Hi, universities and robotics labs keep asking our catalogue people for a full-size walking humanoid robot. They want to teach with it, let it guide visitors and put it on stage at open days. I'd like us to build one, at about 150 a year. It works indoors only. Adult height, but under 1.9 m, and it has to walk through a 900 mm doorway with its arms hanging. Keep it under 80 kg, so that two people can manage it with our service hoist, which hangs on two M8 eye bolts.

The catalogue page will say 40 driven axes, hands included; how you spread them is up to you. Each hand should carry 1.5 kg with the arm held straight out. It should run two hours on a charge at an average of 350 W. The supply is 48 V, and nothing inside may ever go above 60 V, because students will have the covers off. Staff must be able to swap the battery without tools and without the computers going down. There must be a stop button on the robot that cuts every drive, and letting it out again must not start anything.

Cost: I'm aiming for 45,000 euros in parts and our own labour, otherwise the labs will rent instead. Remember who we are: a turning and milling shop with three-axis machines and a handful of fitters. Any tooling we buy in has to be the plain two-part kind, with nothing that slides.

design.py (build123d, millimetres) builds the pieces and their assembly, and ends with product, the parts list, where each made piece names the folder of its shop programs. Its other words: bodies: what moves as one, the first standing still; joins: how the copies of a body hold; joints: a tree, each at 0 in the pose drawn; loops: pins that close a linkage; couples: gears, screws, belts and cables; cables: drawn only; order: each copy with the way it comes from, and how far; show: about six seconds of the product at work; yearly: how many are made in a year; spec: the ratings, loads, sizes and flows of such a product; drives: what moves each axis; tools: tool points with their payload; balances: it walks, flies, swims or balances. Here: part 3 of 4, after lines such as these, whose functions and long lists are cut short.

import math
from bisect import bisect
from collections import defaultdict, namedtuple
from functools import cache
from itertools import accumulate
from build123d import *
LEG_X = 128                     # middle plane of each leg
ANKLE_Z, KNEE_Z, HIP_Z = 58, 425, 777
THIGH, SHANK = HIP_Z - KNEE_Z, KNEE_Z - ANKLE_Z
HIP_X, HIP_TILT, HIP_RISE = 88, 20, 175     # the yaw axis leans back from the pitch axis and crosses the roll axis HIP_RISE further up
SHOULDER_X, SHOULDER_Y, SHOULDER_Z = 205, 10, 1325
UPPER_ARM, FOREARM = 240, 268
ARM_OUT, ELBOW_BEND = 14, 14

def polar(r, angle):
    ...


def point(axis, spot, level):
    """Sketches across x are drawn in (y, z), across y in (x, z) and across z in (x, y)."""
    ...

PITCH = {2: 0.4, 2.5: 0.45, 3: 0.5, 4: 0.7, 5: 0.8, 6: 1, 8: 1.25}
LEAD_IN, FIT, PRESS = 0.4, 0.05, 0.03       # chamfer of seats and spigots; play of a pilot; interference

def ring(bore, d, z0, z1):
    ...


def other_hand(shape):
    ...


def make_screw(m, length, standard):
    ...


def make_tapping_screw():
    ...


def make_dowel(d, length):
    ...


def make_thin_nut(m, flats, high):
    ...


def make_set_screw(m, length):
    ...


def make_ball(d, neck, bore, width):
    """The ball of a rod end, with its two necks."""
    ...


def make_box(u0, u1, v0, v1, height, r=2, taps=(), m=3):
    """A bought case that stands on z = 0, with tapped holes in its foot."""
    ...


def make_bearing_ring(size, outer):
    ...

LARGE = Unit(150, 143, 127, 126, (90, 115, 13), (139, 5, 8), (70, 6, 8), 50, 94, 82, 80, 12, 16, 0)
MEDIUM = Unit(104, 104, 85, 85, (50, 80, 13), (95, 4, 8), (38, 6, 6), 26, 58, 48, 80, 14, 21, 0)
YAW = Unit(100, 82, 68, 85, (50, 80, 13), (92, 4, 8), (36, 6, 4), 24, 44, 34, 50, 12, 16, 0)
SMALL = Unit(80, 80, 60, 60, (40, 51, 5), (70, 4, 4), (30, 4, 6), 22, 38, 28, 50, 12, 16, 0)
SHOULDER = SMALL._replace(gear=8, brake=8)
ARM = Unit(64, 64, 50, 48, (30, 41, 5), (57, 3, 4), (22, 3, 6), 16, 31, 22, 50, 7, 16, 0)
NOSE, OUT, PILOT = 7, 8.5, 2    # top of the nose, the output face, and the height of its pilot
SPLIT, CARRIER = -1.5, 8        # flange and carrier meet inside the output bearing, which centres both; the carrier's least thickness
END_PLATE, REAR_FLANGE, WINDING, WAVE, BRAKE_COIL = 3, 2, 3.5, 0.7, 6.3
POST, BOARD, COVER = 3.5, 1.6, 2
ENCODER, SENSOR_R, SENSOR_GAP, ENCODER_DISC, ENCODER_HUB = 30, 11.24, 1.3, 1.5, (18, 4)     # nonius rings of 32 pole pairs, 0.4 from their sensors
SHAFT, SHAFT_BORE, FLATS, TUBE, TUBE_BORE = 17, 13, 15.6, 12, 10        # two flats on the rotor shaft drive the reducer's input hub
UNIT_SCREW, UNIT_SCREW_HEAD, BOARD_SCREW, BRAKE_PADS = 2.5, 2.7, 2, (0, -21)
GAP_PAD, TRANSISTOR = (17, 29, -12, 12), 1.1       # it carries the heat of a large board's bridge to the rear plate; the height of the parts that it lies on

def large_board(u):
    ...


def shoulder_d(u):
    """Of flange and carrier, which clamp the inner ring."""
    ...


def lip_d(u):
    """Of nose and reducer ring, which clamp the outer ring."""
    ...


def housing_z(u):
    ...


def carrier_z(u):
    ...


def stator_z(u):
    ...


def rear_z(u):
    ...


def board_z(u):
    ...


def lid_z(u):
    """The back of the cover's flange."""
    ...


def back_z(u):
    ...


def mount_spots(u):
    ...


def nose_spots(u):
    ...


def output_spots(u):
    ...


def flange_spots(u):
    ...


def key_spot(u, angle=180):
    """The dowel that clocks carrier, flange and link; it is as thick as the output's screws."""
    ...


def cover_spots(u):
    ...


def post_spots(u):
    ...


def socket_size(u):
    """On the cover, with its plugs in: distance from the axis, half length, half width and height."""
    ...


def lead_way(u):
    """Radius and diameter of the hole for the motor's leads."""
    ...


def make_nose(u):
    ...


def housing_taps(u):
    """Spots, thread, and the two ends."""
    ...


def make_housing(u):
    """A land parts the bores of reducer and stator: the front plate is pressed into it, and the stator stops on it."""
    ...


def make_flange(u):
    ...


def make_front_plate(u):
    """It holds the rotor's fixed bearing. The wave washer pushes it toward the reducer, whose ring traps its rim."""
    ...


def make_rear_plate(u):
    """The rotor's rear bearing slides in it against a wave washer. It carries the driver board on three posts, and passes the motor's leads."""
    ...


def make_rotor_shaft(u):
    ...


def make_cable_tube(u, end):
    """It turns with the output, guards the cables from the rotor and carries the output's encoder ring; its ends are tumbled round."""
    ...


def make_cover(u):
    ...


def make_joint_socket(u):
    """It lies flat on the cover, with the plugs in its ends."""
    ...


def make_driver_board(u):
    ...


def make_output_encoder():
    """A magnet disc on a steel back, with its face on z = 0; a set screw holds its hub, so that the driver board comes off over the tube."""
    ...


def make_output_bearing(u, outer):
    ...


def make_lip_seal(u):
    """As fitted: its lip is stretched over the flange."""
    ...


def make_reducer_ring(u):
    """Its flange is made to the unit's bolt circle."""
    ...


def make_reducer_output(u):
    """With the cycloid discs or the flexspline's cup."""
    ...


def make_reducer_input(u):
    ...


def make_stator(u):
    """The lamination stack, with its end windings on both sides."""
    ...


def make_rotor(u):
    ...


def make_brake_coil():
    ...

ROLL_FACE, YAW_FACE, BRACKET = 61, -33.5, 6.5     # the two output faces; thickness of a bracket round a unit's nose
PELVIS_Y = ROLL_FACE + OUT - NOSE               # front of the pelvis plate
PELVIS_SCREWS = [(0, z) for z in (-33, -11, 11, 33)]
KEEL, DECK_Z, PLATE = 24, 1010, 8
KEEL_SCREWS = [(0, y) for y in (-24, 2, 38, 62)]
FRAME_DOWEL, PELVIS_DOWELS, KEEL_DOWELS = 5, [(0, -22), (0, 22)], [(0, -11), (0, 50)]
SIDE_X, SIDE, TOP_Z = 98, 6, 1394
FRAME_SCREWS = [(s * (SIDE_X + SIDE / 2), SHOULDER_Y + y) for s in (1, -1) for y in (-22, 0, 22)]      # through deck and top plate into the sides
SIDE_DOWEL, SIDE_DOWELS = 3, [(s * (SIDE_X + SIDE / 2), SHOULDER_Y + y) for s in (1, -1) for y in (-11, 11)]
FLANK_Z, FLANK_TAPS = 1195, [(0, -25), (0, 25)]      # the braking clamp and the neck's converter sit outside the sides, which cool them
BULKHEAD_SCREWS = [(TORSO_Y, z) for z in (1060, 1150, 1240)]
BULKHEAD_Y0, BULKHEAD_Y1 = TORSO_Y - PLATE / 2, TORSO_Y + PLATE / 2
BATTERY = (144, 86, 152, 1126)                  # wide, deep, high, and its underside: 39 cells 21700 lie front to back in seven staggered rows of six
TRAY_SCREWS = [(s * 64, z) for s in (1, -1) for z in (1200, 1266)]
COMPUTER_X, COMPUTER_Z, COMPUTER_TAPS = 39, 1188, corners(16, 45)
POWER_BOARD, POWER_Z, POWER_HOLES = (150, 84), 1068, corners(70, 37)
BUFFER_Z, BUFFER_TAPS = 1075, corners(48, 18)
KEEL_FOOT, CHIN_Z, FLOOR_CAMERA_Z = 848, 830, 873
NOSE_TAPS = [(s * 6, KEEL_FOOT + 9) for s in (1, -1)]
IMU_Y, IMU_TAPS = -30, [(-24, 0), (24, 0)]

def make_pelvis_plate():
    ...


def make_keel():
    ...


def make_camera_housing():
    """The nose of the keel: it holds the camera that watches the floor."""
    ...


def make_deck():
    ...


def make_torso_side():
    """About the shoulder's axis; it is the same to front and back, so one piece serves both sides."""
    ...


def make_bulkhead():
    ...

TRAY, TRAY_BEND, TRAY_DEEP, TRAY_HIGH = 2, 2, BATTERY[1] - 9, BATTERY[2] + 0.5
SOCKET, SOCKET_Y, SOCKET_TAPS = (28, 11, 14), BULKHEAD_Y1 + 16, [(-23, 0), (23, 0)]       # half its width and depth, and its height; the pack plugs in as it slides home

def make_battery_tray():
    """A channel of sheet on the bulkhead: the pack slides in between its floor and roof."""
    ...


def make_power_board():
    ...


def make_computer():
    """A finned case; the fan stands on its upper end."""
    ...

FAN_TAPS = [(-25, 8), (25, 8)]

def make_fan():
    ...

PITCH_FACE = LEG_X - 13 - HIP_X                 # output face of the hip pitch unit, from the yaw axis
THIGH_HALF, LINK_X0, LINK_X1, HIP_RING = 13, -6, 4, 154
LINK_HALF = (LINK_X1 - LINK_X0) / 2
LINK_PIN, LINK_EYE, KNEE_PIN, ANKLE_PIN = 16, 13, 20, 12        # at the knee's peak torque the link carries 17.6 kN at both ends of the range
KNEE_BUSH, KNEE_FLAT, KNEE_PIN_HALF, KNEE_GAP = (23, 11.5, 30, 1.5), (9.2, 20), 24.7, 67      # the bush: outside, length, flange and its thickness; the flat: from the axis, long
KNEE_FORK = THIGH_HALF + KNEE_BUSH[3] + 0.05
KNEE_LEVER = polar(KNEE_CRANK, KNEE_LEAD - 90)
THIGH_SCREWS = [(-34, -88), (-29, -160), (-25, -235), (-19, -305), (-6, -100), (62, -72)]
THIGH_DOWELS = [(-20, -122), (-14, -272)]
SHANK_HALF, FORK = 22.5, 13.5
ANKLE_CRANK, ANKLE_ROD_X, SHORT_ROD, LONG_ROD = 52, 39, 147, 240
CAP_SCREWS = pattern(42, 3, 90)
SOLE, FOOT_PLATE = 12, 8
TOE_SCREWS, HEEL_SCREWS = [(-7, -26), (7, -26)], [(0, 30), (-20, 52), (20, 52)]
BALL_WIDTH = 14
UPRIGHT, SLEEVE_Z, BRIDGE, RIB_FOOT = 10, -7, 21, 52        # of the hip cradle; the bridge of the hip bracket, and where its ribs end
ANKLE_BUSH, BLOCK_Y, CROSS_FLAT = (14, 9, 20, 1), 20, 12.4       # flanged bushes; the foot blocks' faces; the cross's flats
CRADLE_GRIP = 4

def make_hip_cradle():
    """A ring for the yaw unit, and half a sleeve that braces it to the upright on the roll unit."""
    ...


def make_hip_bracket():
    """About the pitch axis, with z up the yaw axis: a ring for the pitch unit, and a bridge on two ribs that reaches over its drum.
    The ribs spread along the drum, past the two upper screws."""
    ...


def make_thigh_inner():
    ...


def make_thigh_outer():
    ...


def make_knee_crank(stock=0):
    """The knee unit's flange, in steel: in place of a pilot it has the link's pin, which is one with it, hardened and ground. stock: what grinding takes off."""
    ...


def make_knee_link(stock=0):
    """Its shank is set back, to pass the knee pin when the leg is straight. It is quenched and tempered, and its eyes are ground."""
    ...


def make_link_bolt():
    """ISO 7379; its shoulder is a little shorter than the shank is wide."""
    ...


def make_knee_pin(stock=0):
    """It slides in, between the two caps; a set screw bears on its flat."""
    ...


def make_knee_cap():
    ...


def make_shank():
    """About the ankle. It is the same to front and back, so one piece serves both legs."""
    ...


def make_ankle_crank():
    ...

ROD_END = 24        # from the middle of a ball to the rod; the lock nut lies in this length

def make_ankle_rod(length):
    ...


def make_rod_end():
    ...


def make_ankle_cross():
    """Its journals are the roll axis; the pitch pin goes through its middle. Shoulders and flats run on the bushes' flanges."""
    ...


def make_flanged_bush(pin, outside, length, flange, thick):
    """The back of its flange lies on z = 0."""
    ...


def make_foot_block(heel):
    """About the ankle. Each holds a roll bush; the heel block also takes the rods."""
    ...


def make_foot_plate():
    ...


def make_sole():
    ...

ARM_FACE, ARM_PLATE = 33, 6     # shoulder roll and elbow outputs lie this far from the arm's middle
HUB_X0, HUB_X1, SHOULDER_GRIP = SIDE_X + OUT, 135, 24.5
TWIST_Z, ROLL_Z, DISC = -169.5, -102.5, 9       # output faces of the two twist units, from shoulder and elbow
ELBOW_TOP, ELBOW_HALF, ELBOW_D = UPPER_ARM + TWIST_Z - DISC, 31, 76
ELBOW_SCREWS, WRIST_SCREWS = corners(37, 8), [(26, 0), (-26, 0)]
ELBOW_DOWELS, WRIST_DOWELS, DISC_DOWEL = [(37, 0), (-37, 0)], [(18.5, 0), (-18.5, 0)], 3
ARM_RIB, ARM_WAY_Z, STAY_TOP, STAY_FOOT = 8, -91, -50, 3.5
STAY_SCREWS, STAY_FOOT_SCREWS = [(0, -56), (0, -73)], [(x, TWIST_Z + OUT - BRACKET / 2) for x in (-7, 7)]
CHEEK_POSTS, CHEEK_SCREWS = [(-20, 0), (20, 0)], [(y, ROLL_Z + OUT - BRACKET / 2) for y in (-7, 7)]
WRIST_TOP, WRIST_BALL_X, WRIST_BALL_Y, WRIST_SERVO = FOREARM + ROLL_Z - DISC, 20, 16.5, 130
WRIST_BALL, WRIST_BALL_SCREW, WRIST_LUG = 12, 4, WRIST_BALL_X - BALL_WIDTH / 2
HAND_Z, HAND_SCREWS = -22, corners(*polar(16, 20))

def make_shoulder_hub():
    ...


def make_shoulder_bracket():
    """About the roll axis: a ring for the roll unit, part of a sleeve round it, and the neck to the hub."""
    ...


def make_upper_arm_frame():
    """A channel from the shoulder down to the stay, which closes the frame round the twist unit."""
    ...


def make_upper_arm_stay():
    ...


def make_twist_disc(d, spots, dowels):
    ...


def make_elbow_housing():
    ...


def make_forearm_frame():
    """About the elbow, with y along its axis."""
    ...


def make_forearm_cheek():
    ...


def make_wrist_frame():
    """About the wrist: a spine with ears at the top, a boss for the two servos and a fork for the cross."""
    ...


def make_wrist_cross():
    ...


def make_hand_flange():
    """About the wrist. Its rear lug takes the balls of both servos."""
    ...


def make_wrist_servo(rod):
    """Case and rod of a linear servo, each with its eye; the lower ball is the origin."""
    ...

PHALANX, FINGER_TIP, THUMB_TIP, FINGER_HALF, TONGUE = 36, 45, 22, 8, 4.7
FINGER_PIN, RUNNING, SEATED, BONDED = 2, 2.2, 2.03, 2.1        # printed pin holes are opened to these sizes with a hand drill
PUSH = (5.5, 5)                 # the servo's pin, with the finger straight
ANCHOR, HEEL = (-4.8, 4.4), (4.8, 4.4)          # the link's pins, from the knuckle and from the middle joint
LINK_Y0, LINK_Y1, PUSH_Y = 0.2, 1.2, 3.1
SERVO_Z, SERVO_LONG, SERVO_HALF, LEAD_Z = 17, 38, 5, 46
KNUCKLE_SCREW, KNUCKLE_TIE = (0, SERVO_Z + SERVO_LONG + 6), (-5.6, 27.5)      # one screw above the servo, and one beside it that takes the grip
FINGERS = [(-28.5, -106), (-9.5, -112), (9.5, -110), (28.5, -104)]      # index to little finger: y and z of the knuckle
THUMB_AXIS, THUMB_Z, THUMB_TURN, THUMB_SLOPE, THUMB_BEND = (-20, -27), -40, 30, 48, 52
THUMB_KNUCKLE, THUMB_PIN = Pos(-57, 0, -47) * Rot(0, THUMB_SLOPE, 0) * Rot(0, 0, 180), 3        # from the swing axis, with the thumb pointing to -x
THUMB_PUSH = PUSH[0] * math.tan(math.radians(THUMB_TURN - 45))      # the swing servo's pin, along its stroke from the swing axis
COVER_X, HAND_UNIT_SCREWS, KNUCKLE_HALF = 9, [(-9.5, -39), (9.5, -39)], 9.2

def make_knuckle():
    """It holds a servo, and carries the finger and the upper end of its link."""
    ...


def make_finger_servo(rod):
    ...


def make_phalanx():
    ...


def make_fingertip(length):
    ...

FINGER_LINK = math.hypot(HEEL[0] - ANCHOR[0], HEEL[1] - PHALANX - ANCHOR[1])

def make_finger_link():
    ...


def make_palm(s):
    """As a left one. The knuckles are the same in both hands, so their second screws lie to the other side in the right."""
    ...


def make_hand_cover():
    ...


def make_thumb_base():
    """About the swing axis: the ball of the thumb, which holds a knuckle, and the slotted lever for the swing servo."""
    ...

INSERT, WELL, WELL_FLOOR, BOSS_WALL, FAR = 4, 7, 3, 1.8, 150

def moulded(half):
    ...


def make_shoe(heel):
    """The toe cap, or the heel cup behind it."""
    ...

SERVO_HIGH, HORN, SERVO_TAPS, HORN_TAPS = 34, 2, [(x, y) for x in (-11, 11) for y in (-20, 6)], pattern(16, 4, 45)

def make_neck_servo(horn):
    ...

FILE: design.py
# ---------------------------------------------------------------- the book of pieces, copies, joints and steps
PIECES, MAKERS, UNITS, PLACES, BODIES = {}, {}, {}, defaultdict(list), {"torso": []}
JOINS, JOINTS, LOOPS, COUPLES, DRIVES, CABLES, TOOLS, ORDER = [], [], [], [], [], [], [], []
X, Y, Z = Vector(1, 0, 0), Vector(0, 1, 0), Vector(0, 0, 1)
AL60, AL70, STEEL = "aluminium 6061-T6", "aluminium 7075-T6", "alloy steel 42CrMo4"
BLACK, WHITE, GREY, DARK = "#1b1b1d anodised aluminium", "#e4e4e7 paint", "#58585c paint", "#242426 paint"


def made(name, material, finish, function, *sizes, **more):
    PIECES[name] = {"folder": name.lower().replace(" ", "_"), "material": material, "finish": finish, **more}
    MAKERS[name] = cache(lambda: function(*sizes))
    return name


def bought(name, what, function, *sizes, **more):
    PIECES[name] = {"bought": what, **more}
    MAKERS[name] = cache(lambda: function(*sizes))
    return name


def tapped(axis, spots, m, start, end):
    return [{"male": False, "d": m, "pitch": PITCH[m], "from": list(point(axis, s, start)), "to": list(point(axis, s, end))} for s in spots]


def at(place, *spot):
    return list((place * Pos(*spot)).position)


def way(place, direction):
    return list((place * Pos(direction)).position - place.position)


def facing(place, spot, direction):
    """The place at a spot, with its z along one of the axes."""
    turn = {(1, 0, 0): (0, 90, 90), (-1, 0, 0): (0, -90, 90), (0, 1, 0): (-90, 0, 0), (0, -1, 0): (90, 0, 0), (0, 0, 1): (0, 0, 0), (0, 0, -1): (180, 0, 0)}
    return place * Pos(*spot) * Rot(*turn[tuple(round(v) for v in direction)])


def put(piece, place, body):
    PLACES[piece].append(place)
    BODIES.setdefault(body, []).append(name := f"{piece}-{len(PLACES[piece])}")
    return name


def step(steps, names, place=Location(), direction=Z, travel=80):
    """A direction to come from, or a list of moves from its place outward."""
    route = {"path": [way(place, move) for move in direction]} if isinstance(direction, list) else {"from": way(place, direction), "travel": travel}
    steps.append({"put": [names] if isinstance(names, str) else list(names), **route})
    return names


def fit(steps, piece, place, body, direction=Z, travel=80):
    """Puts a copy in its place, coming from a direction of its own frame."""
    return step(steps, put(piece, place, body), place, direction, travel)


def group(name, steps):
    ORDER.append({"group": name, "steps": steps})
    return "@" + name


def join(a, b, how):
    JOINS.append([a, b, how])


def screws(steps, m, length, place, axis, spots, level, side, body, standard="ISO4762", sunk=0):
    """Socket screws whose heads bear at that level and stand toward side; sunk: the depth of their well. All are set with thread locker."""
    kind = {"ISO4762": "Screw", "ISO7380": "Button screw", "ISO10642": "Countersunk screw"}[standard]
    piece, direction = bought(f"{kind} M{m}x{length}", f"{standard} M{m}x{length}", make_screw, m, length, standard, finish="blackened steel"), point(axis, (0, 0), side)
    return step(steps, [put(piece, facing(place, point(axis, s, level), direction), body) for s in spots], place, direction, length + sunk + 2)


def dowel(steps, d, length, place, spot, direction, body, holder, how="press"):
    """A pin that starts at the spot and goes in from that direction: pressed into the maker's metal, bonded into printed holes and bought eyes. The fingers' pins are hardened."""
    standard, grade = ("hardened dowel pin ISO 8734", dict(material="bearing steel 100Cr6", finish="steel")) if d == FINGER_PIN else ("ISO2338", {})
    pin = fit(steps, bought(f"Pin {d}x{length}", f"{standard} {d}x{length}", make_dowel, d, length, **grade), facing(place, spot, direction), body, Z, 2 * length)
    JOINS.extend([pin, h, how] for h in holder)
    return pin


def inserts(steps, place, axis, spots, level, side, body, holder, how="press"):
    """Knurled brass inserts; they are pressed in hot, or bonded."""
    piece, direction = bought("Insert M3", "INSERT M3x4", ring, 3, INSERT, -4, 0), point(axis, (0, 0), side)
    for name in step(steps, [put(piece, facing(place, point(axis, s, level), direction), body) for s in spots], place, direction, 10):
        join(name, holder, how)


def loop(a, b, place, axis=None, **more):
    LOOPS.append({"between": [a, b], "at": at(place, 0, 0, 0), **({"axis": way(place, axis)} if axis else {"type": "ball"}), **more})


def drive(joint, by, rated, peak, speed, **more):
    DRIVES.append({"joint": joint, "by": by, "rated": rated, "peak": peak, "speed": speed, **more})


def hinge(name, on, moves, place, axis, limits=None, kind="hinge", **more):
    JOINTS.append({"name": name, "type": kind, "on": on, "moves": moves, "at": at(place, 0, 0, 0), "axis": way(place, axis), **({"range": list(limits)} if limits else {}), **more})


def ball_bearing(size, place, outer_body, inner_body):
    return [put(bought(f"Bearing {size} {part}", f"BEARING {size}", make_bearing_ring, size, part == "outer"), place, body) for part, body in (("outer", outer_body), ("inner", inner_body))]


def lay(body, place, *spots):
    """Stops of a cable on a body: (x, y, z) in that place, with the cable's direction behind them where it is bound."""
    return [(body, Vector(at(place, *spot[:3])), Vector(way(place, spot[3])) if spot[3:] else None) for spot in spots]


def cable(d, *runs, finish="black rubber"):
    stops = [stop for run in runs for stop in run]
    ways = [(b[1] - a[1]).normalized() for a, b in zip(stops, stops[1:])]
    CABLES.append({"d": d, "finish": finish, "through": [[body, list(spot), list((bound or a + b).normalized())] for (body, spot, bound), a, b in zip(stops, ways[:1] + ways, ways + ways[-1:])]})


def harness(d, *runs):
    """A cable through corners, each rounded to three diameters."""
    corners = [stop for run in runs for stop in run]
    ways = [(b[1] - a[1]).normalized() for a, b in zip(corners, corners[1:])]
    stops = [(*corners[0][:2], ways[0])]
    for (body, spot, _), arrive, leave in zip(corners[1:], ways, ways[1:]):
        reach = 3 * d * math.tan(math.radians(arrive.get_angle(leave)) / 2)
        stops += [(body, spot - arrive * reach, arrive), (body, spot + leave * reach, leave)] if reach > 0.5 else [(body, spot, leave)]
    cable(d, stops, [(*corners[-1][:2], ways[-1])])


def copies(piece):
    return [place * MAKERS[piece]() for place in PLACES[piece]]


SMALL_MOTOR = "frameless motor 60 x 16, 48 V, 0.46 N m rated, 1.45 N m at 12 A peak"
# Name; the build whose nose, flange, front plate and motor it shares; reducer, ratio, motor; grams of reducer, stator, rotor and output bearing.
# A cycloidal set has two discs on a hollow eccentric and one ring pin more than its ratio; it passes 90% of the motor's torque, a strain wave set 65%.
BUILDS = {LARGE: ("Large", "Large", "cycloidal reducer set 127 x 25, discs 5.5 wide, 45:1, 280 N m peak", -45, "frameless motor 127 x 16, 48 V, 2 N m rated, 6.8 N m at 66 A peak", (1450, 620, 115, 300)),
          MEDIUM: ("Medium", "Medium", "cycloidal reducer set 85 x 24, discs 6.5 wide, 49:1, 160 N m peak", -49, "frameless motor 85 x 21, 48 V, 1.6 N m rated, 5 N m at 44 A peak", (720, 470, 88, 270)),
          YAW: ("Yaw", "Yaw", "cycloidal reducer set 68 x 22, discs 5.5 wide, 45:1, 75 N m peak", -45, "frameless motor 68 x 16, 48 V, 0.62 N m rated, 2 N m at 16 A peak", (530, 220, 43, 270)),
          SMALL: ("Small", "Small", "cycloidal reducer set 60 x 20, discs 5.5 wide, 45:1, 60 N m peak", -45, SMALL_MOTOR, (360, 170, 36, 32)),
          SHOULDER: ("Shoulder", "Small", "flat strain wave reducer set size 20, flange 80, 100:1, 28 N m rated, 57 N m peak", -100, SMALL_MOTOR, (230, 170, 36, 32)),
          ARM: ("Arm", "Arm", "flat strain wave reducer set size 17, flange 64, 100:1, 16 N m rated, 37 N m peak", -100, "frameless motor 50 x 16, 48 V, 0.27 N m rated, 0.9 N m at 8 A peak", (135, 105, 24, 24))}


def clocked(place, direction):
    """The turn of a unit's output that brings its dowel into that direction."""
    return round(math.degrees(math.atan2(*(-Vector(direction).dot(Vector(way(place, axis))) for axis in (Y, X)))), 6)


def set_screw(steps, m, length, place, body):
    """Its tip lies on the place, and it comes in along z."""
    return fit(steps, bought(f"Set screw M{m}x{length}", f"ISO4026 M{m}x{length}", make_set_screw, m, length, finish="blackened steel"), place * Pos(0, 0, length), body, Z, 20)

def rotary_unit(u, joint, place, fixed, output, sense, limits=None, clock=0, crank=None, later=None):
    """Builds a unit aside, and sets its joint, which turns about sense times the unit's z. Gives the group and the motor's two parts.
    A unit that slides in from the side gets its dowel afterwards, in the steps named later."""
    name, size, reducer, ratio, motor, (gear_g, stator_g, rotor_g, bearing_g) = BUILDS[u]
    wave, rotor_body, steps, turning, rear_face = "strain wave" in reducer, joint + " rotor", [], place * Rot(0, 0, clock), place * Pos(0, 0, rear_z(u))
    kind, shared = ("circular spline", "flexspline", "wave generator") if wave else ("ring gear", "planet carrier", "eccentric"), SMALL if u is SHOULDER else u
    level = place * Pos(0, 0, stator_z(u) - stator_z(shared))       # of the motor, which the shoulder shares with the ankle
    housing = fit(steps, made(f"{name} housing", AL70, BLACK, make_housing, u, threads=[thread for taps in housing_taps(u) for thread in tapped("z", *taps)]), place, fixed)
    front = fit(steps, made(f"{size} front plate", AL60, "aluminium", make_front_plate, shared), place * Pos(0, 0, stator_z(u) + END_PLATE) * Rot(180, 0, 0), fixed, -Z)
    first = step(steps, ball_bearing("6803", place * Pos(0, 0, stator_z(u) - 3), fixed, rotor_body), place, -Z)
    ring_g, output_g, input_g = (round(gear_g * share) for share in ((0.45, 0.3, 0.25) if wave else (0.25, 0.69, 0.06)))
    gears, taps = dict(material=STEEL, finish="blackened steel"), tapped("z", output_spots(u), u.output[1], SPLIT, carrier_z(u)) + tapped("z", flange_spots(u), UNIT_SCREW, SPLIT, carrier_z(u))
    _, carrier, hub = step(steps, [put(bought(f"{name} {kind[0]}", reducer, make_reducer_ring, u, grams=ring_g, **gears), place, fixed),
                                   put(bought(f"{name} {kind[1]}", reducer, make_reducer_output, u, grams=output_g, threads=taps, **gears), turning, output),
                                   put(bought(f"{name} {kind[2]}", reducer, make_reducer_input, u, grams=input_g, **gears), place, rotor_body)], place, Z)
    crossed = "crossed roller bearing {} x {} x {}, width 0/-0.01".format(*u.bearing)
    step(steps, [put(bought(f"{size} output bearing {part}", crossed, make_output_bearing, u, part == "outer", material="bearing steel 100Cr6", finish="steel", grams=round(bearing_g * share)), place, body)
                 for part, body, share in (("outer", fixed, 0.6), ("inner", output, 0.4))], place, Z)
    nose = fit(steps, made(f"{size} nose", AL70, BLACK, make_nose, u), place, fixed)
    screws(steps, UNIT_SCREW, stock_length(6 - UNIT_SCREW_HEAD - housing_z(u)), place, "z", nose_spots(u), -UNIT_SCREW_HEAD, 1, fixed, sunk=10)
    seal = fit(steps, bought(f"{size} lip seal", f"rotary lip seal {shoulder_d(u)} x {lip_d(u)} x 2", make_lip_seal, u, material="rubber NBR", finish="black rubber", grams=3), place, fixed)
    flange = fit(steps, crank or made(f"{size} flange", AL70, BLACK, make_flange, u), turning, output)
    dowel(steps if later is None else later, u.output[1], 16 if crank else 20, turning, (*key_spot(u), SPLIT - 6), Z, output, [flange])
    screws(steps, UNIT_SCREW, 12, turning, "z", flange_spots(u), OUT - UNIT_SCREW_HEAD, 1, output, sunk=6)
    stator = fit(steps, bought(f"{size} stator", motor, make_stator, shared, material="copper", finish="copper", grams=stator_g), level, fixed, -Z)
    shaft = fit(steps, made(f"{name} rotor shaft", AL70, "aluminium", make_rotor_shaft, u), place, rotor_body, -Z)
    rotor = fit(steps, bought(f"{size} rotor", motor, make_rotor, shared, material="steel C45", finish="steel", grams=rotor_g), level, rotor_body, -Z)
    second = step(steps, ball_bearing("6803", rear_face * Pos(0, 0, 1.5), fixed, rotor_body), place, -Z)
    fit(steps, bought("Wave washer", "bearing preload wave washer 22.5 x 25.6, 1.3 free, 30 N at 0.7", ring, 22.5, 25.6, 1.5 - WAVE, 1.5, material="spring steel", finish="steel", grams=0.3), rear_face, fixed, -Z)
    rear = fit(steps, made(f"{name} rear plate", AL60, BLACK, make_rear_plate, u), rear_face, fixed, -Z)
    if u.brake:
        brake = "spring-applied holding brake 38 x 8, 48 V 4 W, 0.32 N m"
        coil, friction = step(steps, [put(bought("Brake coil", brake, make_brake_coil, material="steel C45", finish="steel", grams=48), rear_face, fixed),
                                      put(bought("Brake disc", brake, ring, SHAFT + FIT, 31, -7.8, -6.5, material="steel C45", finish="steel", grams=7), rear_face, rotor_body)], place, -Z)
        JOINS.extend([[coil, rear, "glue"], [friction, shaft, "glue"]])
        cable(1.4, lay(fixed, place, (0, -18, rear_z(u) - BRAKE_COIL), (*BRAKE_PADS, board_z(u))), finish="red rubber")      # the coil's two leads
    # The field of a track with poles of 1.28 falls to a tenth in each millimetre, so neither sensor sees the ring on the board's other side.
    magnets, nonius = dict(material="steel C45", finish="dark grey plastic"), f"absolute nonius magnet ring {ENCODER}, 32 and 31 pole pairs, steel back"
    motor_ring = fit(steps, bought("Motor encoder ring", f"{nonius}, bore {SHAFT}", ring, SHAFT + FIT, ENCODER, 0, ENCODER_DISC, grams=4, **magnets), place * Pos(0, 0, board_z(u) + SENSOR_GAP), rotor_body, -Z)
    liner = "Knee encoder tube" if crank else {ARM: "Cable tube", SHOULDER: "Long cable tube"}.get(u, f"{name} cable tube")
    tube = fit(steps, made(liner, AL60, "aluminium", make_cable_tube, u, OUT if crank else OUT + PILOT), place, output, -Z)
    if large_board(u):
        gap_pad = bought("Thermal pad", "thermal gap pad 12 x 24, 3 thick, 5 W/mK", make_box, *GAP_PAD, POST - TRANSISTOR, 1, material="silicone", finish="grey rubber", grams=3)
        join(fit(steps, gap_pad, place * Pos(0, 0, board_z(u) + TRANSISTOR), fixed, -Z), rear, "glue")
    fit(steps, made("Large driver board" if large_board(u) else "Small driver board", "FR4", "green", make_driver_board, u), place * Pos(0, 0, board_z(u)) * Rot(0, 180, 0), fixed)
    screws(steps, BOARD_SCREW, 6, place, "z", post_spots(u), board_z(u) - BOARD, -1, fixed)
    face, collar = place * Pos(0, 0, board_z(u) - BOARD - SENSOR_GAP), -ENCODER_DISC - ENCODER_HUB[1] / 2
    fit(steps, bought("Output encoder ring", f"{nonius}, hub {TUBE}", make_output_encoder, grams=9, threads=tapped("x", [(0, collar)], UNIT_SCREW, ENCODER_HUB[0] / 2, TUBE / 2), **magnets), face, output, -Z)
    set_screw(steps, UNIT_SCREW, 3, facing(face, (TUBE / 2, 0, collar), X), output)
    lid = fit(steps, made(f"{name} cover", AL60, BLACK, make_cover, u), place, fixed, -Z)
    screws(steps, UNIT_SCREW, 10, place, "z", cover_spots(u), lid_z(u), -1, fixed)
    sold_as = ("Large socket", "side-entry XT60 socket with two signal pins, leads and plug, 30 A") if large_board(u) else ("Small socket", "twin side-entry socket with leads and two keyed 2 x 2 plugs 7.4 x 5.4, 8 A")
    outlet = fit(steps, bought(*sold_as, make_joint_socket, u, material="PA6", finish="black plastic", grams=12 if large_board(u) else 4), facing(place, (0, socket_size(u)[0], back_z(u)), -Z), fixed)
    JOINS.extend([a, b, "press"] for a, b in ((front, housing), (seal, nose), (first[0], front), (first[1], shaft), (second[1], shaft)))
    JOINS.extend([a, b, "glue"] for a, b in ((stator, housing), (rotor, shaft), (hub, shaft), (motor_ring, shaft), (tube, flange), (outlet, lid)))
    hinge(joint, fixed, output, place, Z * sense, limits)
    hinge(rotor_body, fixed, rotor_body, place, Z * sense)
    COUPLES.append({"follows": rotor_body, "drive": joint, "ratio": ratio, "between": [hub, carrier], "unit": True})
    r, d = lead_way(u)
    cable(0.7 * d, lay(fixed, place, (r, 0, rear_z(u) + 5), (r, 0, board_z(u))), finish="red rubber")      # the motor's three leads
    cable(d * 0.6 + 1, lay(fixed, place, *((0, socket_size(u)[0], z) for z in (board_z(u) - BOARD, back_z(u)))), finish="grey rubber")       # and the socket's four
    UNITS[joint] = u, place, fixed, output
    return group(joint + " unit", steps), [stator, rotor]


def bolt_unit(steps, u, place, grip, body, standard="ISO4762"):
    """The screws that hold a unit to its bracket, which is grip thick under their heads."""
    screws(steps, u.mount[1], stock_length(grip - housing_z(u) + 2.4 * u.mount[1]), place, "z", mount_spots(u), grip, 1, body, standard)


def bolt_output(steps, u, place, grip, body, standard="ISO4762"):
    """The screws that go through a link and the flange into the reducer's output; they stop 1 or more short of its threads' end."""
    screws(steps, u.output[1], stock_length(grip + OUT - carrier_z(u) - 1), place, "z", output_spots(u), OUT + grip, 1, body, standard)


def stock_length(most):
    return max(n for n in (6, 8, 10, 12, 14, 16, 18, 20, 22, 25, 28, 30, 35, 40, 45, 50, 55, 60, 65, 70, 80) if n <= most + 1e-6)


# ---------------------------------------------------------------- putting it together
MAIN, HERE, SIDES = [], Location(), ((1, "left"), (-1, "right"))
ELECTRONIC = dict(material="ABS", finish="dark grey plastic")


def hip_place(s):
    return Pos(s * HIP_X, 0, HIP_Z) * Rot(-HIP_TILT, 0, 0) * Pos(0, 0, HIP_RISE)


def outward(s):
    """Turns a piece that is the same to front and back round for the right side."""
    return Rot(0, 0, 90 - 90 * s)


def handed(s, name, material, finish, function, *sizes):
    """The left piece, or its mirror image."""
    if s > 0:
        return made("Left " + name, material, finish, function, *sizes)
    return made("Right " + name, material, finish, lambda: other_hand(MAKERS["Left " + name]()))


def cover(function, *sizes):
    return moulded(function(*sizes))


def pelvis():
    middle = hip_place(0)
    fit(MAIN, made("Keel", AL70, BLACK, make_keel), HERE, "torso")
    plate = fit(MAIN, made("Pelvis plate", AL70, BLACK, make_pelvis_plate), middle, "torso", Y)
    for x, z in PELVIS_DOWELS:
        dowel(MAIN, FRAME_DOWEL, 24, middle, (x, PELVIS_Y - 8, z), Y, "torso", [plate])
    screws(MAIN, 6, 20, middle, "y", PELVIS_SCREWS, PELVIS_Y + 10, 1, "torso")
    housing = fit(MAIN, made("Camera housing", "PA12", DARK, make_camera_housing), HERE, "torso", -Y)
    screws(MAIN, 4, 16, HERE, "y", NOSE_TAPS, -26, -1, "torso")
    camera = bought("Floor camera", "time-of-flight depth camera 32 x 14, 5 V 2 W", make_box, -15.9, 15.9, -6.9, 6.9, 27, material="ABS", finish="black plastic", grams=15)
    join(fit(MAIN, camera, facing(HERE, (0, -23, FLOOR_CAMERA_Z), -Y), "torso"), housing, "glue")


def hip(s, side):
    place, cradle, bracket = hip_place(s), f"{side} hip cradle", f"{side} hip bracket"
    roll = facing(place, (0, ROLL_FACE + OUT, 0), -Y) * outward(-s)
    unit, motor = rotary_unit(MEDIUM, f"{side} hip roll", roll, "torso", cradle, s, (-20, 35), clock := clocked(roll, way(place, Z)))
    step(MAIN, unit, roll, -Z)
    bolt_unit(MAIN, MEDIUM, roll, NOSE - 4, "torso")
    drive(f"{side} hip roll", motor, 70, 150, 400)
    fit(MAIN, made("Hip cradle", AL70, BLACK, make_hip_cradle), place, cradle, -Y)
    bolt_output(MAIN, MEDIUM, roll * Rot(0, 0, clock), CRADLE_GRIP, cradle)

    yaw, neck = facing(place, (0, 0, YAW_FACE + OUT), -Z) * Rot(0, 0, -90), place * Pos(0, 0, -HIP_RISE) * outward(s)
    unit, motor = rotary_unit(YAW, f"{side} hip yaw", yaw, cradle, bracket, -s, (-45, 45), clocked(yaw, way(neck, Y)))
    step(MAIN, unit, yaw, -Z)
    bolt_unit(MAIN, YAW, yaw, BRACKET, cradle)
    drive(f"{side} hip yaw", motor, 24, 60, 400)
    fit(MAIN, made("Hip bracket", AL70, BLACK, make_hip_bracket), neck, bracket, -Z)
    bolt_output(MAIN, YAW, yaw, BRIDGE, bracket)

    pitch = facing(neck, (PITCH_FACE - OUT, 0, 0), X) * Rot(0, 0, 90)
    clock = clocked(pitch, -Z)
    unit, motor = rotary_unit(LARGE, f"{side} hip pitch", pitch, bracket, f"{side} thigh", -s, (-90, 90), clock, later=(pinning := []))
    step(MAIN, unit, neck, [X * -11, Z * -200])
    MAIN.extend(pinning)
    bolt_unit(MAIN, LARGE, pitch, NOSE, bracket, "ISO10642")
    drive(f"{side} hip pitch", motor, 80, 270, 500)
    return pitch * Rot(0, 0, clock)


def thigh(s, side, pitch):
    place, body, crank, link = Pos(s * LEG_X, 0, HIP_Z), f"{side} thigh", f"{side} knee crank", f"{side} knee link"
    inner = fit(MAIN, handed(s, "thigh inner half", AL70, BLACK, make_thigh_inner), place, body, X * s)
    bolt_output(MAIN, LARGE, pitch, THIGH_HALF + LINK_X0 - 0.5, body, "ISO10642")
    for spot in THIGH_DOWELS:
        dowel(MAIN, FRAME_DOWEL, 20, place, (-s * THIGH_HALF, *spot), X * s, body, [inner])

    knee, steps = facing(place, (s * THIGH_HALF, 0, 0), X * -s) * Rot(0, 0, 90 * s), []
    clock = clocked(knee, -Vector(0, *KNEE_LEVER))
    unit, motor = rotary_unit(LARGE, f"{side} knee crank", knee, body, crank, -s, None, clock, made("Knee crank", STEEL, "blackened steel", make_knee_crank))
    fit(steps, handed(s, "thigh outer half", AL70, BLACK, make_thigh_outer), place, body)
    step(steps, unit, knee, -Z)
    bolt_unit(steps, LARGE, knee, 3.5, body)
    bolt_output(steps, LARGE, knee * Rot(0, 0, clock), 0, crank, "ISO10642")
    top, aside = place * Pos(s * (LINK_X0 + LINK_HALF), *KNEE_LEVER), []
    bar = fit(aside, made("Knee link", STEEL, "blackened steel", make_knee_link), top, link)
    bush = bought("Link bush", "steel-backed PTFE-lined plain bearing 16 x 18 x 10, 250 MPa", ring, LINK_PIN + 0.04, LINK_PIN + 2 + PRESS, -LINK_HALF, LINK_HALF, material="phosphor bronze", finish="bronze", grams=4)
    for name in step(aside, [put(bush, facing(top, (0, 0, z), X), link) for z in (0, -THIGH)], top, X):
        join(name, bar, "press")
    step(steps, group(link, aside), top, X * -s)
    step(MAIN, group(f"{side} thigh outer half", steps), place, X * s)
    screws(MAIN, 5, 18, place, "x", THIGH_SCREWS, s * (THIGH_HALF - 5), s, body)
    hinge(link, crank, link, top, X)
    drive(f"{side} knee", motor, 80, 270, 500)


def ankle_rod(name, length, place, crank, foot):
    """A rod with its two ends, between the balls on the crank and on the heel block."""
    steps, joint = [], "rod end M8 male, bore 8, lined, 25 degrees"
    fit(steps, made("Short ankle rod" if length == SHORT_ROD else "Long ankle rod", "stainless steel 304", "blackened steel", make_ankle_rod, length), place, name)
    for end, body in ((place, foot), (place * Pos(0, 0, length) * Rot(180, 0, 0), crank)):
        fit(steps, bought("Lock nut M8", "ISO4035 M8", make_thin_nut, 8, 13, 4, finish="blackened steel"), end * Pos(0, 0, ROD_END - 4), name, -Z)
        eye = bought("Rod end", joint, make_rod_end, material="steel C45", finish="blackened steel", grams=22, threads=[{"male": True, "d": 8, "pitch": 1.25, "from": [0, 0, 14], "to": [0, 0, 40]}])
        ball = bought("Rod end ball", joint, make_ball, 16, 10, 8.05, BALL_WIDTH, material="bearing steel 100Cr6", finish="steel", grams=11)
        step(steps, [put(eye, end, name), put(ball, facing(end, (0, 0, 0), X), body)], end, -Z)
    hinge(name, crank, name, place * Pos(0, 0, length), Z, None, "ball")
    loop(name, foot, place)
    return group(name, steps)


def shank(s, side):
    place, body, cross, foot, steps = Pos(s * LEG_X, 0, ANKLE_Z), f"{side} shank", f"{side} ankle cross", f"{side} foot", []
    knee = place * Pos(0, 0, SHANK)
    hinge(f"{side} knee", f"{side} thigh", body, knee, X, (0, 135))
    hinge(f"{side} ankle pitch", body, cross, place, X, (-25, 50))
    hinge(f"{side} ankle roll", cross, foot, place, Y * s, (-20, 20))
    frame = fit(steps, made("Shank frame", AL70, BLACK, make_shank), place * outward(s), body)
    bronze = dict(material="phosphor bronze", finish="bronze")
    bush = bought("Ankle bush", "flanged PTFE-lined plain bearing 12 x 14 x 9, flange 20", make_flanged_bush, ANKLE_PIN, *ANKLE_BUSH, grams=4, **bronze)
    knee_bush = bought("Knee bush", "flanged steel-backed PTFE-lined plain bearing 20 x 23 x 11.5, flange 30, 250 MPa", make_flanged_bush, KNEE_PIN, *KNEE_BUSH, grams=12, **bronze)
    for t in (1, -1):
        for piece, pivot, half, length, out in ((bush, place, FORK, ANKLE_BUSH[1], -Z), (knee_bush, knee, KNEE_FORK, KNEE_BUSH[1], Z)):
            join(step(steps, put(piece, facing(pivot, (t * half, 0, 0), X * -t), body), place, [X * -t * (length + 1), out * 50]), frame, "press")
    journal = fit(steps, made("Ankle cross", STEEL, "blackened steel", make_ankle_cross), facing(place, (0, 0, 0), Y), cross, Y)
    dowel(steps, ANKLE_PIN, 45, place, (-SHANK_HALF, 0, 0), X, cross, [journal])
    for t, end in ((1, "heel"), (-1, "toe")):
        block = fit(aside := [], made(f"{end.title()} block", AL70, BLACK, make_foot_block, t > 0), place, foot)
        join(fit(aside, bush, facing(place, (0, BLOCK_Y * t, 0), Y * -t), foot), block, "press")
        step(steps, group(f"{side} {end} block", aside), place, Y * t)

    floor, shoe = Pos(s * LEG_X, 0, 0), []
    sole = fit(shoe, made("Sole", "rubber NR", "black rubber", make_sole), floor, foot)
    join(fit(shoe, made("Foot plate", AL70, BLACK, make_foot_plate), floor, foot), sole, "glue")
    for name, heel in (("Toe cap", False), ("Heel cup", True)):
        join(fit(shoe, made(name, "PA12", GREY, make_shoe, heel), floor, foot), sole, "glue")
    step(steps, group(f"{side} shoe", shoe), floor, -Z)
    screws(steps, 5, 20, floor, "z", TOE_SCREWS + HEEL_SCREWS, SOLE, -1, foot, "ISO10642")

    for t, length, which, axis, other, rated, peak in ((s, SHORT_ROD, "outer", "pitch", "roll", 36, 110), (-s, LONG_ROD, "inner", "roll", "pitch", 26, 80)):
        crank, mount = f"{side} {which} ankle crank", facing(place, (t * (SHANK_HALF - NOSE), 0, length), X * t)
        unit, motor = rotary_unit(SMALL, crank, mount * outward(-t), body, crank, t, None, 90 + 90 * t)
        step(steps, unit, mount, -Z)
        bolt_unit(steps, SMALL, mount, NOSE - 4, body)
        fit(steps, made("Ankle crank", STEEL, "blackened steel", make_ankle_crank), mount, crank)
        bolt_output(steps, SMALL, mount, 4, crank)
        drive(f"{side} ankle {axis}", motor, rated, peak, 350, **{"with": f"{side} ankle {other}"})
    step(MAIN, group(body, steps), place, -Z, 120)

    fit(MAIN, made("Knee pin", STEEL, "steel", make_knee_pin), facing(knee, (0, 0, 0), X * s), f"{side} thigh", Z, 60)
    set_screw(MAIN, 5, 12, facing(knee, (s * THIGH_HALF / 2, -KNEE_FLAT[0], 0), -Y), f"{side} thigh")
    head, foot_end = (facing(knee, (t * SHANK_HALF, *KNEE_LEVER), X * t) for t in (s, -s))
    thread = {"male": True, "d": 12, "pitch": 1.75, "from": [0, 0, 0.2 - 2 * SHANK_HALF], "to": [0, 0, -17.8 - 2 * SHANK_HALF]}
    fit(MAIN, bought("Link bolt", "ground shoulder screw ISO 7379 16 x 45, M12, class 12.9", make_link_bolt, material=STEEL, finish="blackened steel", threads=[thread]), head, body)
    fit(MAIN, bought("Washer M12", "ISO7089 M12", ring, 13, 24, 0, 2.5, finish="blackened steel"), foot_end, body, Z, 25)
    fit(MAIN, bought("Lock nut M12", "ISO4035 M12", make_thin_nut, 12, 18, 6, finish="blackened steel"), foot_end * Pos(0, 0, 2.5), body, Z, 25)
    loop(f"{side} knee link", body, knee * Pos(0, *KNEE_LEVER), X)
    for t in (1, -1):
        cap = facing(knee * outward(t), (SHANK_HALF, 0, 0), X)
        fit(MAIN, made("Knee cap", AL60, BLACK, make_knee_cap), cap, body, Z, 40)
        screws(MAIN, 3, 12, cap, "z", CAP_SCREWS, 5, 1, body, sunk=12)


def torso():
    steps, front, back = [], facing(HERE, (0, BULKHEAD_Y0, 0), -Y), facing(HERE, (0, BULKHEAD_Y1, 0), Y)
    deck = fit(steps, made("Deck", AL70, BLACK, make_deck), HERE, "torso")
    for d, spots, length, level, direction in ((SIDE_DOWEL, SIDE_DOWELS, 14, DECK_Z, Z), (FRAME_DOWEL, KEEL_DOWELS, 16, DECK_Z + PLATE, -Z)):
        for spot in spots:
            dowel(steps, d, length, HERE, (*spot, level), direction, "torso", [deck])
    for s, name, what, grams in ((1, "Braking clamp", "shunt regulator 57 V with 2 ohm resistor, 1.6 kW for 0.5 s, 25 W steady", 140), (-1, "Neck converter", "DC-DC converter 48 V to 12 V 5 A", 90)):
        fit(aside := [], made("Torso side", AL60, BLACK, make_torso_side), Pos(0, SHOULDER_Y, SHOULDER_Z) * outward(s), "torso")
        flank = facing(HERE, (s * (SIDE_X + SIDE), SHOULDER_Y, FLANK_Z), X * s)
        fit(aside, bought(name, what, make_box, -20, 20, -35, 35, 22, 2, FLANK_TAPS, material=AL60, finish="aluminium", grams=grams, threads=tapped("z", FLANK_TAPS, 3, 0, 7.5)), flank, "torso")
        screws(aside, 3, 12, flank, "z", FLANK_TAPS, -SIDE, -1, "torso")
        step(steps, group(f"side with {name.lower()}", aside))
    screws(steps, 3, 16, HERE, "z", FRAME_SCREWS, DECK_Z, -1, "torso")
    fit(steps, made("Bulkhead", AL60, BLACK, make_bulkhead), HERE, "torso", Y, 120)
    for s in (1, -1):
        screws(steps, 4, 16, HERE, "x", BULKHEAD_SCREWS, s * (SIDE_X + SIDE), s, "torso")
    step(MAIN, group("torso frame", steps))
    screws(MAIN, 6, 20, HERE, "z", KEEL_SCREWS, DECK_Z + PLATE, 1, "torso", "ISO10642")

    buffer = bought("Buffer pack", "lithium-ion standby pack 46.8 V 2.5 Ah, 20 A, with fuse, protection, thermistor, 1.5 A step-up charger and switched ideal-diode output", make_box, -60, 60, -28, 28, 70, 4, BUFFER_TAPS, 4, grams=840, threads=tapped("z", BUFFER_TAPS, 4, 0, 10), **ELECTRONIC)
    fit(MAIN, buffer, Pos(0, 0, BUFFER_Z) * back, "torso")
    screws(MAIN, 4, 12, Pos(0, 0, BUFFER_Z), "y", BUFFER_TAPS, BULKHEAD_Y0 + 4, -1, "torso")
    spacer = bought("Board spacer", "nylon spacer 3.2 x 6 x 5", ring, 3.2, 6, 0, 5, material="PA6", finish="white plastic")
    step(MAIN, [put(spacer, Pos(x, 0, POWER_Z + z) * front, "torso") for x, z in POWER_HOLES], front)
    fit(MAIN, made("Power board", "FR4", "green", make_power_board), Pos(0, -5, POWER_Z) * front, "torso")
    screws(MAIN, 3, 14, Pos(0, 0, POWER_Z), "y", POWER_HOLES, BULKHEAD_Y0 - 5 - BOARD, -1, "torso")
    imu = bought("Inertial unit", "inertial measurement unit, 5 V 1 W", make_box, -30, 30, -11, 11, 14, 2, IMU_TAPS, material=AL60, finish="#c8641e plastic", grams=40, threads=tapped("z", IMU_TAPS, 3, 0, 7.5))
    fit(MAIN, imu, Pos(0, IMU_Y, DECK_Z + PLATE), "torso", -Y)
    screws(MAIN, 3, 14, Pos(0, IMU_Y, 0), "z", IMU_TAPS, DECK_Z, -1, "torso")
    for s, name, what, grams in ((1, "Perception computer", "fan-cooled embedded computer, 275 TOPS, 24 V 60 W", 1150), (-1, "Motion computer", "fan-cooled real-time computer with CAN FD, 24 V 35 W", 1000)):
        place = Pos(s * COMPUTER_X, 0, COMPUTER_Z) * front
        fit(MAIN, bought(name, what, make_computer, material=AL60, finish="aluminium", grams=grams, threads=tapped("z", COMPUTER_TAPS, 4, 0, 10) + tapped("y", FAN_TAPS, 3, 64, 54)), place, "torso")
        screws(MAIN, 4, 12, Pos(s * COMPUTER_X, 0, COMPUTER_Z), "y", COMPUTER_TAPS, BULKHEAD_Y0 + 4, 1, "torso")
        fit(MAIN, bought("Fan", "fan 60 x 60 x 15, 12 V 2 W", make_fan, material="PBT-GF30", finish="black plastic", grams=38), facing(place, (0, 64, 33), Y), "torso")
        screws(MAIN, 3, 22, place, "y", FAN_TAPS, 64 + 15, 1, "torso")
    (wide, deep, high), floor = SOCKET, Pos(0, SOCKET_Y, BATTERY[3])
    tray = fit(steps := [], made("Battery tray", "aluminium 5052-H32", "aluminium", make_battery_tray), HERE, "torso")
    fit(steps, bought("Battery socket", "blind-mate battery connector 60 V 80 A with a short pilot pin", make_box, -wide, wide, -deep, deep, high, 2, SOCKET_TAPS, grams=30, threads=tapped("z", SOCKET_TAPS, 3, 0, 7.5), **ELECTRONIC), floor, "torso", Y)
    screws(steps, 3, 8, floor, "z", SOCKET_TAPS, -TRAY, -1, "torso", "ISO7380")
    step(MAIN, group("battery tray", steps), HERE, Y)
    screws(MAIN, 3, 8, HERE, "y", TRAY_SCREWS, BULKHEAD_Y1 + TRAY, 1, "torso", "ISO7380")
    return tray


def pose_finger(bend):
    """For a bend at the knuckle: the bend at the middle joint, the link's direction, and where the servo's pin stands."""
    def turn(spot, angle):
        return Vector(*spot).rotate(Axis.Z, -angle)
    anchor, middle, r = Vector(*ANCHOR), turn((0, -PHALANX), bend), math.hypot(*HEEL)
    span = anchor - middle
    opening = math.degrees(math.acos((r * r + span.length ** 2 - FINGER_LINK ** 2) / (2 * r * span.length)))
    heel = math.degrees(math.atan2(span.Y, span.X)) - opening
    run = middle + Vector(*polar(r, heel)) - anchor
    return math.degrees(math.atan2(HEEL[1], HEEL[0])) - heel - bend, math.degrees(math.atan2(run.Y, run.X)), PUSH[0] * math.tan(math.atan2(PUSH[1], PUSH[0]) - math.radians(bend))


def finger_servo(steps, name, place, push, holder, body, direction):
    what, rod_body = "miniature linear servo, 12 mm stroke, 8 V 0.8 A, 150 N, self-locking, force sensing", name + " rod"
    rod_place = place * Pos(0, 0, push - PUSH[1])
    case, rod = step(steps, [put(bought("Finger servo", what, make_finger_servo, False, material=AL60, finish="aluminium", grams=17), place, body),
                             put(bought("Finger servo rod", what, make_finger_servo, True, material="stainless steel 420", finish="steel"), rod_place, rod_body)], place, direction)
    join(case, holder, "glue")
    hinge(rod_body, body, rod_body, place * Pos(PUSH[0], PUSH_Y, SERVO_Z), -Z, None, "slide")
    return case, rod, rod_place


def finger(name, place, palm, tip_length, bend, limits, rated, speed):
    steps, (curl, slope, push) = [], pose_finger(bend)
    near, far, link = name + " phalanx", name + " tip", name + " link"
    first = place * Rot(0, bend, 0)
    second = first * Pos(0, 0, -PHALANX) * Rot(0, curl, 0)
    knuckle = fit(steps, made("Knuckle", "PA12", "black plastic", make_knuckle), place, palm)
    case, rod, rod_place = finger_servo(steps, name, place, push, knuckle, palm, Y)
    fit(steps, made("Finger link", "stainless steel 304", "stainless steel", make_finger_link), place * Pos(ANCHOR[0], LINK_Y1, ANCHOR[1]) * Rot(90, 0, slope), link, X, 20)
    dowel(steps, FINGER_PIN, 8, place, (ANCHOR[0], -4, ANCHOR[1]), Y, palm, [knuckle], "glue")
    tip = fit(steps, made("Fingertip" if tip_length == FINGER_TIP else "Thumb tip", "PA12", DARK, make_fingertip, tip_length), second, far, -Z, 30)
    dowel(steps, FINGER_PIN, 8, second, (HEEL[0], -4, HEEL[1]), Y, far, [tip], "glue")
    fit(steps, made("Phalanx", "PA12", DARK, make_phalanx), first, near, X, 40)
    dowel(steps, FINGER_PIN, 16, place, (0, -FINGER_HALF, 0), Y, palm, [knuckle], "glue")
    dowel(steps, FINGER_PIN, 16, second, (0, -FINGER_HALF, 0), Y, far, [tip], "glue")
    dowel(steps, FINGER_PIN, 6, rod_place, (PUSH[0], PUSH_Y - 1.2, PUSH[1]), Y, name + " rod", [rod], "glue")
    hinge(name, palm, near, place, Y, limits)
    hinge(far, near, far, second, Y)
    hinge(link, palm, link, place * Pos(ANCHOR[0], LINK_Y1, ANCHOR[1]), Y)
    loop(link, far, second * Pos(HEEL[0], LINK_Y1, HEEL[1]), Y)
    loop(near, name + " rod", rod_place * Pos(PUSH[0], FINGER_HALF - 1.5, PUSH[1]), Y, type="slot", along=way(first, Vector(PUSH[0], 0, PUSH[1]).normalized()))
    drive(name, [case, rod], rated, 0.82, speed)
    return group(name, steps), knuckle

def hand(s, side, place):
    body, thumb, steps, turn = f"{side} hand", f"{side} thumb base", [], outward(s)
    palm = fit(steps, made(f"{side.title()} palm", "PA12", GREY, lambda: make_palm(s) if s > 0 else other_hand(make_palm(s))), place, body)
    inserts(steps, place, "z", HAND_SCREWS, HAND_Z, 1, body, palm)
    flange = fit(steps, made("Hand flange", AL70, BLACK, make_hand_flange), place, body)
    screws(steps, 3, 10, place, "z", HAND_SCREWS, HAND_Z + 6, 1, body)
    controller = bought("Hand controller", "six-channel servo controller with CAN, 48 V 1 A in, 8 V out", make_box, -14.4, 14.4, -10.9, 10.9, 4, material="PC", finish="green plastic", grams=5)
    join(fit(steps, controller, facing(place, (-11 * s, 6.5, -64), X * s), body), palm, "glue")
    tapping = bought("Tapping screw", "TAPPING 2.2x6.5", make_tapping_screw, finish="blackened steel")
    for name, (y, z) in zip(("index", "middle", "ring", "little"), FINGERS):
        knuckle = place * Pos(0, y, z) * turn
        step(steps, finger(f"{side} {name} finger", knuckle, body, FINGER_TIP, 0, (0, 85), 0.55, 260)[0], knuckle, X, 30)
        step(steps, [put(tapping, facing(knuckle, (-1, *spot), X), body) for spot in (KNUCKLE_SCREW, KNUCKLE_TIE)], knuckle, X, 20)
    fit(steps, handed(s, "hand cover", "PA12", GREY, make_hand_cover), place, body, X * s)
    step(steps, [put(tapping, facing(place, (s * (COVER_X + 2), y, z), X * s), body) for y, z in HAND_UNIT_SCREWS], place, X * s, 20)

    axis = place * Pos(s * THUMB_AXIS[0], THUMB_AXIS[1], THUMB_Z)
    servo = axis * Pos(s * PUSH[0] - PUSH[0], 0, 3 + PUSH_Y) * Rot(-90, 0, 0)
    case, rod, rod_place = finger_servo(steps, f"{side} thumb swing", servo, THUMB_PUSH, palm, body, Z)
    base, aside = axis * Rot(0, 0, s * THUMB_TURN) * turn, []
    ball = fit(aside, handed(s, "thumb base", "PA12", GREY, make_thumb_base), base * turn, thumb)
    digit, knuckle = finger(f"{side} thumb", base * THUMB_KNUCKLE, thumb, THUMB_TIP, THUMB_BEND, (-THUMB_BEND, 60 - THUMB_BEND), 0.55, 100)
    step(aside, digit, base * THUMB_KNUCKLE, -Z)
    join(knuckle, ball, "glue")
    lever = Vector(*polar(1, -45 * s))
    step(steps, group(thumb, aside), base, -lever)
    dowel(steps, THUMB_PIN, 18, axis, (0, 0, -6), Z, body, [palm], "glue")
    dowel(steps, FINGER_PIN, 6, rod_place, (PUSH[0], PUSH_Y - 1.2, PUSH[1]), Y, f"{side} thumb swing rod", [rod], "glue")
    hinge(f"{side} thumb swing", body, thumb, axis, Z * s, (-THUMB_TURN, 90 - THUMB_TURN))
    loop(thumb, f"{side} thumb swing rod", rod_place * Pos(PUSH[0], FINGER_HALF - 1.5, PUSH[1]), Y, type="slot", along=way(base, lever))
    drive(f"{side} thumb swing", [case, rod], 0.55, 0.82, 100)
    TOOLS.append({"on": palm, "at": at(place, -30 * s, 0, -100), "payload_kg": 1.5})
    return group(body, steps)


def arm_places(s):
    shoulder = Pos(s * SHOULDER_X, SHOULDER_Y, SHOULDER_Z)
    upper = shoulder * Rot(0, -s * ARM_OUT, 0)
    fore = upper * Pos(0, 0, -UPPER_ARM) * Rot(-ELBOW_BEND, 0, 0)
    return shoulder, upper, fore, fore * Pos(0, 0, -FOREARM)


def twist_disc(name, d, spots, dowels, place, body):
    plate = fit(MAIN, made(name, AL60, BLACK, make_twist_disc, d, spots, dowels), place, body)
    bolt_output(MAIN, ARM, place, 5, body)
    for spot in dowels:
        dowel(MAIN, DISC_DOWEL, 14, place, (*spot, OUT), Z, body, [plate])


def arm(s, side):
    shoulder, upper, fore, wrist = arm_places(s)
    bracket, upper_arm, elbow, forearm, spine, cross, palm = (f"{side} {n}" for n in ("shoulder", "upper arm", "elbow housing", "forearm", "wrist frame", "wrist cross", "hand"))
    pitch = facing(HERE, (s * SIDE_X, SHOULDER_Y, SHOULDER_Z), X * s) * outward(s)
    unit, motor = rotary_unit(SHOULDER, f"{side} shoulder pitch", pitch, "torso", bracket, -s, (-165, 165), clock := clocked(pitch, Y), later=(pinning := []))
    step(MAIN, unit, pitch, [Z * -11, Y * 120])
    MAIN.extend(pinning)
    bolt_unit(MAIN, SHOULDER, pitch, SIDE, "torso")
    drive(f"{side} shoulder pitch", motor, 24, 50, 180, brake=True)
    fit(MAIN, made("Shoulder hub", AL60, BLACK, make_shoulder_hub), pitch * Rot(0, 0, clock), bracket)
    sleeve = fit(steps := [], made("Shoulder bracket", AL70, BLACK, make_shoulder_bracket), shoulder * Rot(0, 90 - 90 * s, 0), bracket)
    dowel(steps, 4, 12, pitch * Rot(0, 0, clock), (*key_spot(SMALL), HUB_X1 - SIDE_X + 7), -Z, bracket, [sleeve])
    step(MAIN, group(bracket, steps), pitch)
    bolt_output(MAIN, SHOULDER, pitch, HUB_X1 - HUB_X0 + SHOULDER_GRIP, bracket)

    roll = facing(shoulder, (0, ARM_FACE - OUT, 0), Y)
    unit, motor = rotary_unit(SHOULDER, f"{side} shoulder roll", roll, bracket, upper_arm, -s, (-15 - ARM_OUT, 110 - ARM_OUT), clock := clocked(roll, way(upper, X)))
    step(MAIN, unit, roll, -Z)
    bolt_unit(MAIN, SHOULDER, roll, 2.5, bracket)
    drive(f"{side} shoulder roll", motor, 24, 50, 180, brake=True)

    steps, twist = [], facing(upper, (0, 0, TWIST_Z + OUT), -Z)
    unit, motor = rotary_unit(ARM, f"{side} arm twist", twist, upper_arm, elbow, -s, (-150, 150))
    fit(steps, made("Upper arm frame", AL70, BLACK, make_upper_arm_frame), upper, upper_arm)
    step(steps, unit, twist, -Z, 120)
    bolt_unit(steps, ARM, twist, 3.5, upper_arm)
    fit(steps, made("Upper arm stay", AL70, BLACK, make_upper_arm_stay), upper, upper_arm, -Y)
    screws(steps, 5, 16, upper, "y", STAY_SCREWS, ARM_FACE + ARM_PLATE, 1, upper_arm)
    screws(steps, 3, 10, upper, "y", STAY_FOOT_SCREWS, -ARM_FACE - STAY_FOOT, -1, upper_arm)
    step(MAIN, group(upper_arm, steps), upper, Y)
    bolt_output(MAIN, SHOULDER, roll * Rot(0, 0, clock), ARM_PLATE, upper_arm)
    drive(f"{side} arm twist", motor, 12, 30, 180)
    twist_disc("Elbow disc", 87, ELBOW_SCREWS, ELBOW_DOWELS, twist, elbow)

    steps, drum = [], upper * Pos(0, 0, -UPPER_ARM) * outward(s)
    bend, fork = facing(drum, (ARM_FACE - OUT, 0, 0), X) * Rot(0, 0, 180), fore * Rot(0, 0, -90 * s)
    clock = clocked(bend, way(fork, X))
    unit, motor = rotary_unit(ARM, f"{side} elbow", bend, elbow, forearm, -s, (-ELBOW_BEND, 115 - ELBOW_BEND), clock)
    fit(steps, made("Elbow housing", AL60, BLACK, make_elbow_housing), drum, elbow)
    step(steps, unit, bend, -Z)
    bolt_unit(steps, ARM, bend, 3.5, elbow)
    step(MAIN, group(elbow, steps), drum, -Z)
    screws(MAIN, 4, 16, drum, "z", ELBOW_SCREWS, ELBOW_TOP - 7, -1, elbow)
    drive(f"{side} elbow", motor, 12, 30, 180)

    steps, twist = [], facing(fore, (0, 0, ROLL_Z + OUT), -Z) * Rot(0, 0, 180)
    unit, motor = rotary_unit(ARM, f"{side} forearm twist", twist, forearm, spine, -s, (-150, 150), 180)
    fit(steps, made("Forearm frame", AL70, BLACK, make_forearm_frame), fork, forearm)
    step(steps, unit, twist, -Z, 120)
    bolt_unit(steps, ARM, twist, 3.5, forearm)
    step(MAIN, group(forearm, steps), fork, Y)
    bolt_output(MAIN, ARM, bend * Rot(0, 0, clock), ARM_PLATE, forearm)
    fit(MAIN, made("Forearm cheek", AL60, BLACK, make_forearm_cheek), fork * Rot(0, 0, 180), forearm, Y, 30)
    screws(MAIN, 3, 8, fork, "y", CHEEK_SCREWS, -ARM_FACE - 3, -1, forearm)
    drive(f"{side} forearm twist", motor, 12, 30, 180)
    twist_disc("Wrist disc", 66, WRIST_SCREWS, WRIST_DOWELS, twist * Rot(0, 0, 180), spine)

    fit(MAIN, made("Wrist frame", AL70, BLACK, make_wrist_frame), wrist, spine, -Z)
    screws(MAIN, 4, 18, wrist, "z", WRIST_SCREWS, WRIST_TOP - 10, -1, spine)
    block = fit(MAIN, made("Wrist cross", STEEL, "blackened steel", make_wrist_cross), wrist, cross, -Z)
    dowel(MAIN, 5, 26, wrist, (-13 * s, 0, 0), X * s, cross, [block])
    hinge(f"{side} wrist pitch", spine, cross, wrist, -X, (-35, 35))
    hinge(f"{side} wrist roll", cross, palm, wrist, Y * -s, (-35, 35))
    step(MAIN, hand(s, side, wrist), wrist, -Z)
    for t in (1, -1):
        dowel(MAIN, 5, 14, wrist, (0, 3.5 * t, 0), Y * t, cross, [block])
    what = "linear servo with driver and ball eyes, 40 mm stroke, 48 V 0.5 A, 100 N rated, 200 N peak"
    for t, axis, other in ((s, "pitch", "roll"), (-s, "roll", "pitch")):
        name, low = f"{side} wrist {'outer' if t == s else 'inner'} servo", wrist * Pos(t * WRIST_BALL_X, WRIST_BALL_Y, 0)
        ball = bought("Wrist servo ball", what, make_ball, WRIST_BALL, 6.4, WRIST_BALL_SCREW + 0.05, BALL_WIDTH, material="bearing steel 100Cr6", finish="steel")
        case, rod, *_ = step(MAIN, [put(bought("Wrist servo", what, make_wrist_servo, False, material=AL60, finish="black plastic", grams=110), low, name),
                                    put(bought("Wrist servo rod", what, make_wrist_servo, True, material="stainless steel 304", finish="blackened steel"), low, name + " rod"),
                                    put(ball, facing(low, (0, 0, WRIST_SERVO), X), spine), put(ball, facing(low, (0, 0, 0), X), palm)], low, X * t, 40)
        for z, body in ((WRIST_SERVO, spine), (0, palm)):
            screws(MAIN, WRIST_BALL_SCREW, 20, low, "x", [(0, z)], t * BALL_WIDTH / 2, t, body)
        hinge(name, spine, name, low * Pos(0, 0, WRIST_SERVO), Z, None, "ball")
        hinge(name + " rod", name, name + " rod", low * Pos(0, 0, 40), -Z, None, "slide")
        loop(name + " rod", palm, low)
        drive(f"{side} wrist {axis}", [case, rod], 3, 6, 120, **{"with": f"{side} wrist {other}"})


def neck_servo(steps, joint, place, fixed, moving, limits, direction):
    what = "bus servo 28 x 46 x 34, 12 V 2.3 A, 4.1 N m stall"
    parts = step(steps, [put(bought("Neck servo", what, make_neck_servo, False, grams=74, threads=tapped("z", SERVO_TAPS, 2.5, 0, 6), **ELECTRONIC), place, fixed),
                         put(bought("Neck servo horn", what, make_neck_servo, True, material=AL60, finish="aluminium", grams=6, threads=tapped("z", HORN_TAPS, 2, SERVO_HIGH + HORN, SERVO_HIGH - 3)), place, moving)], place, direction)
    hinge(joint, fixed, moving, place * Pos(0, 0, SERVO_HIGH), Z, limits)
    drive(joint, parts, 0.8, 4, 120)
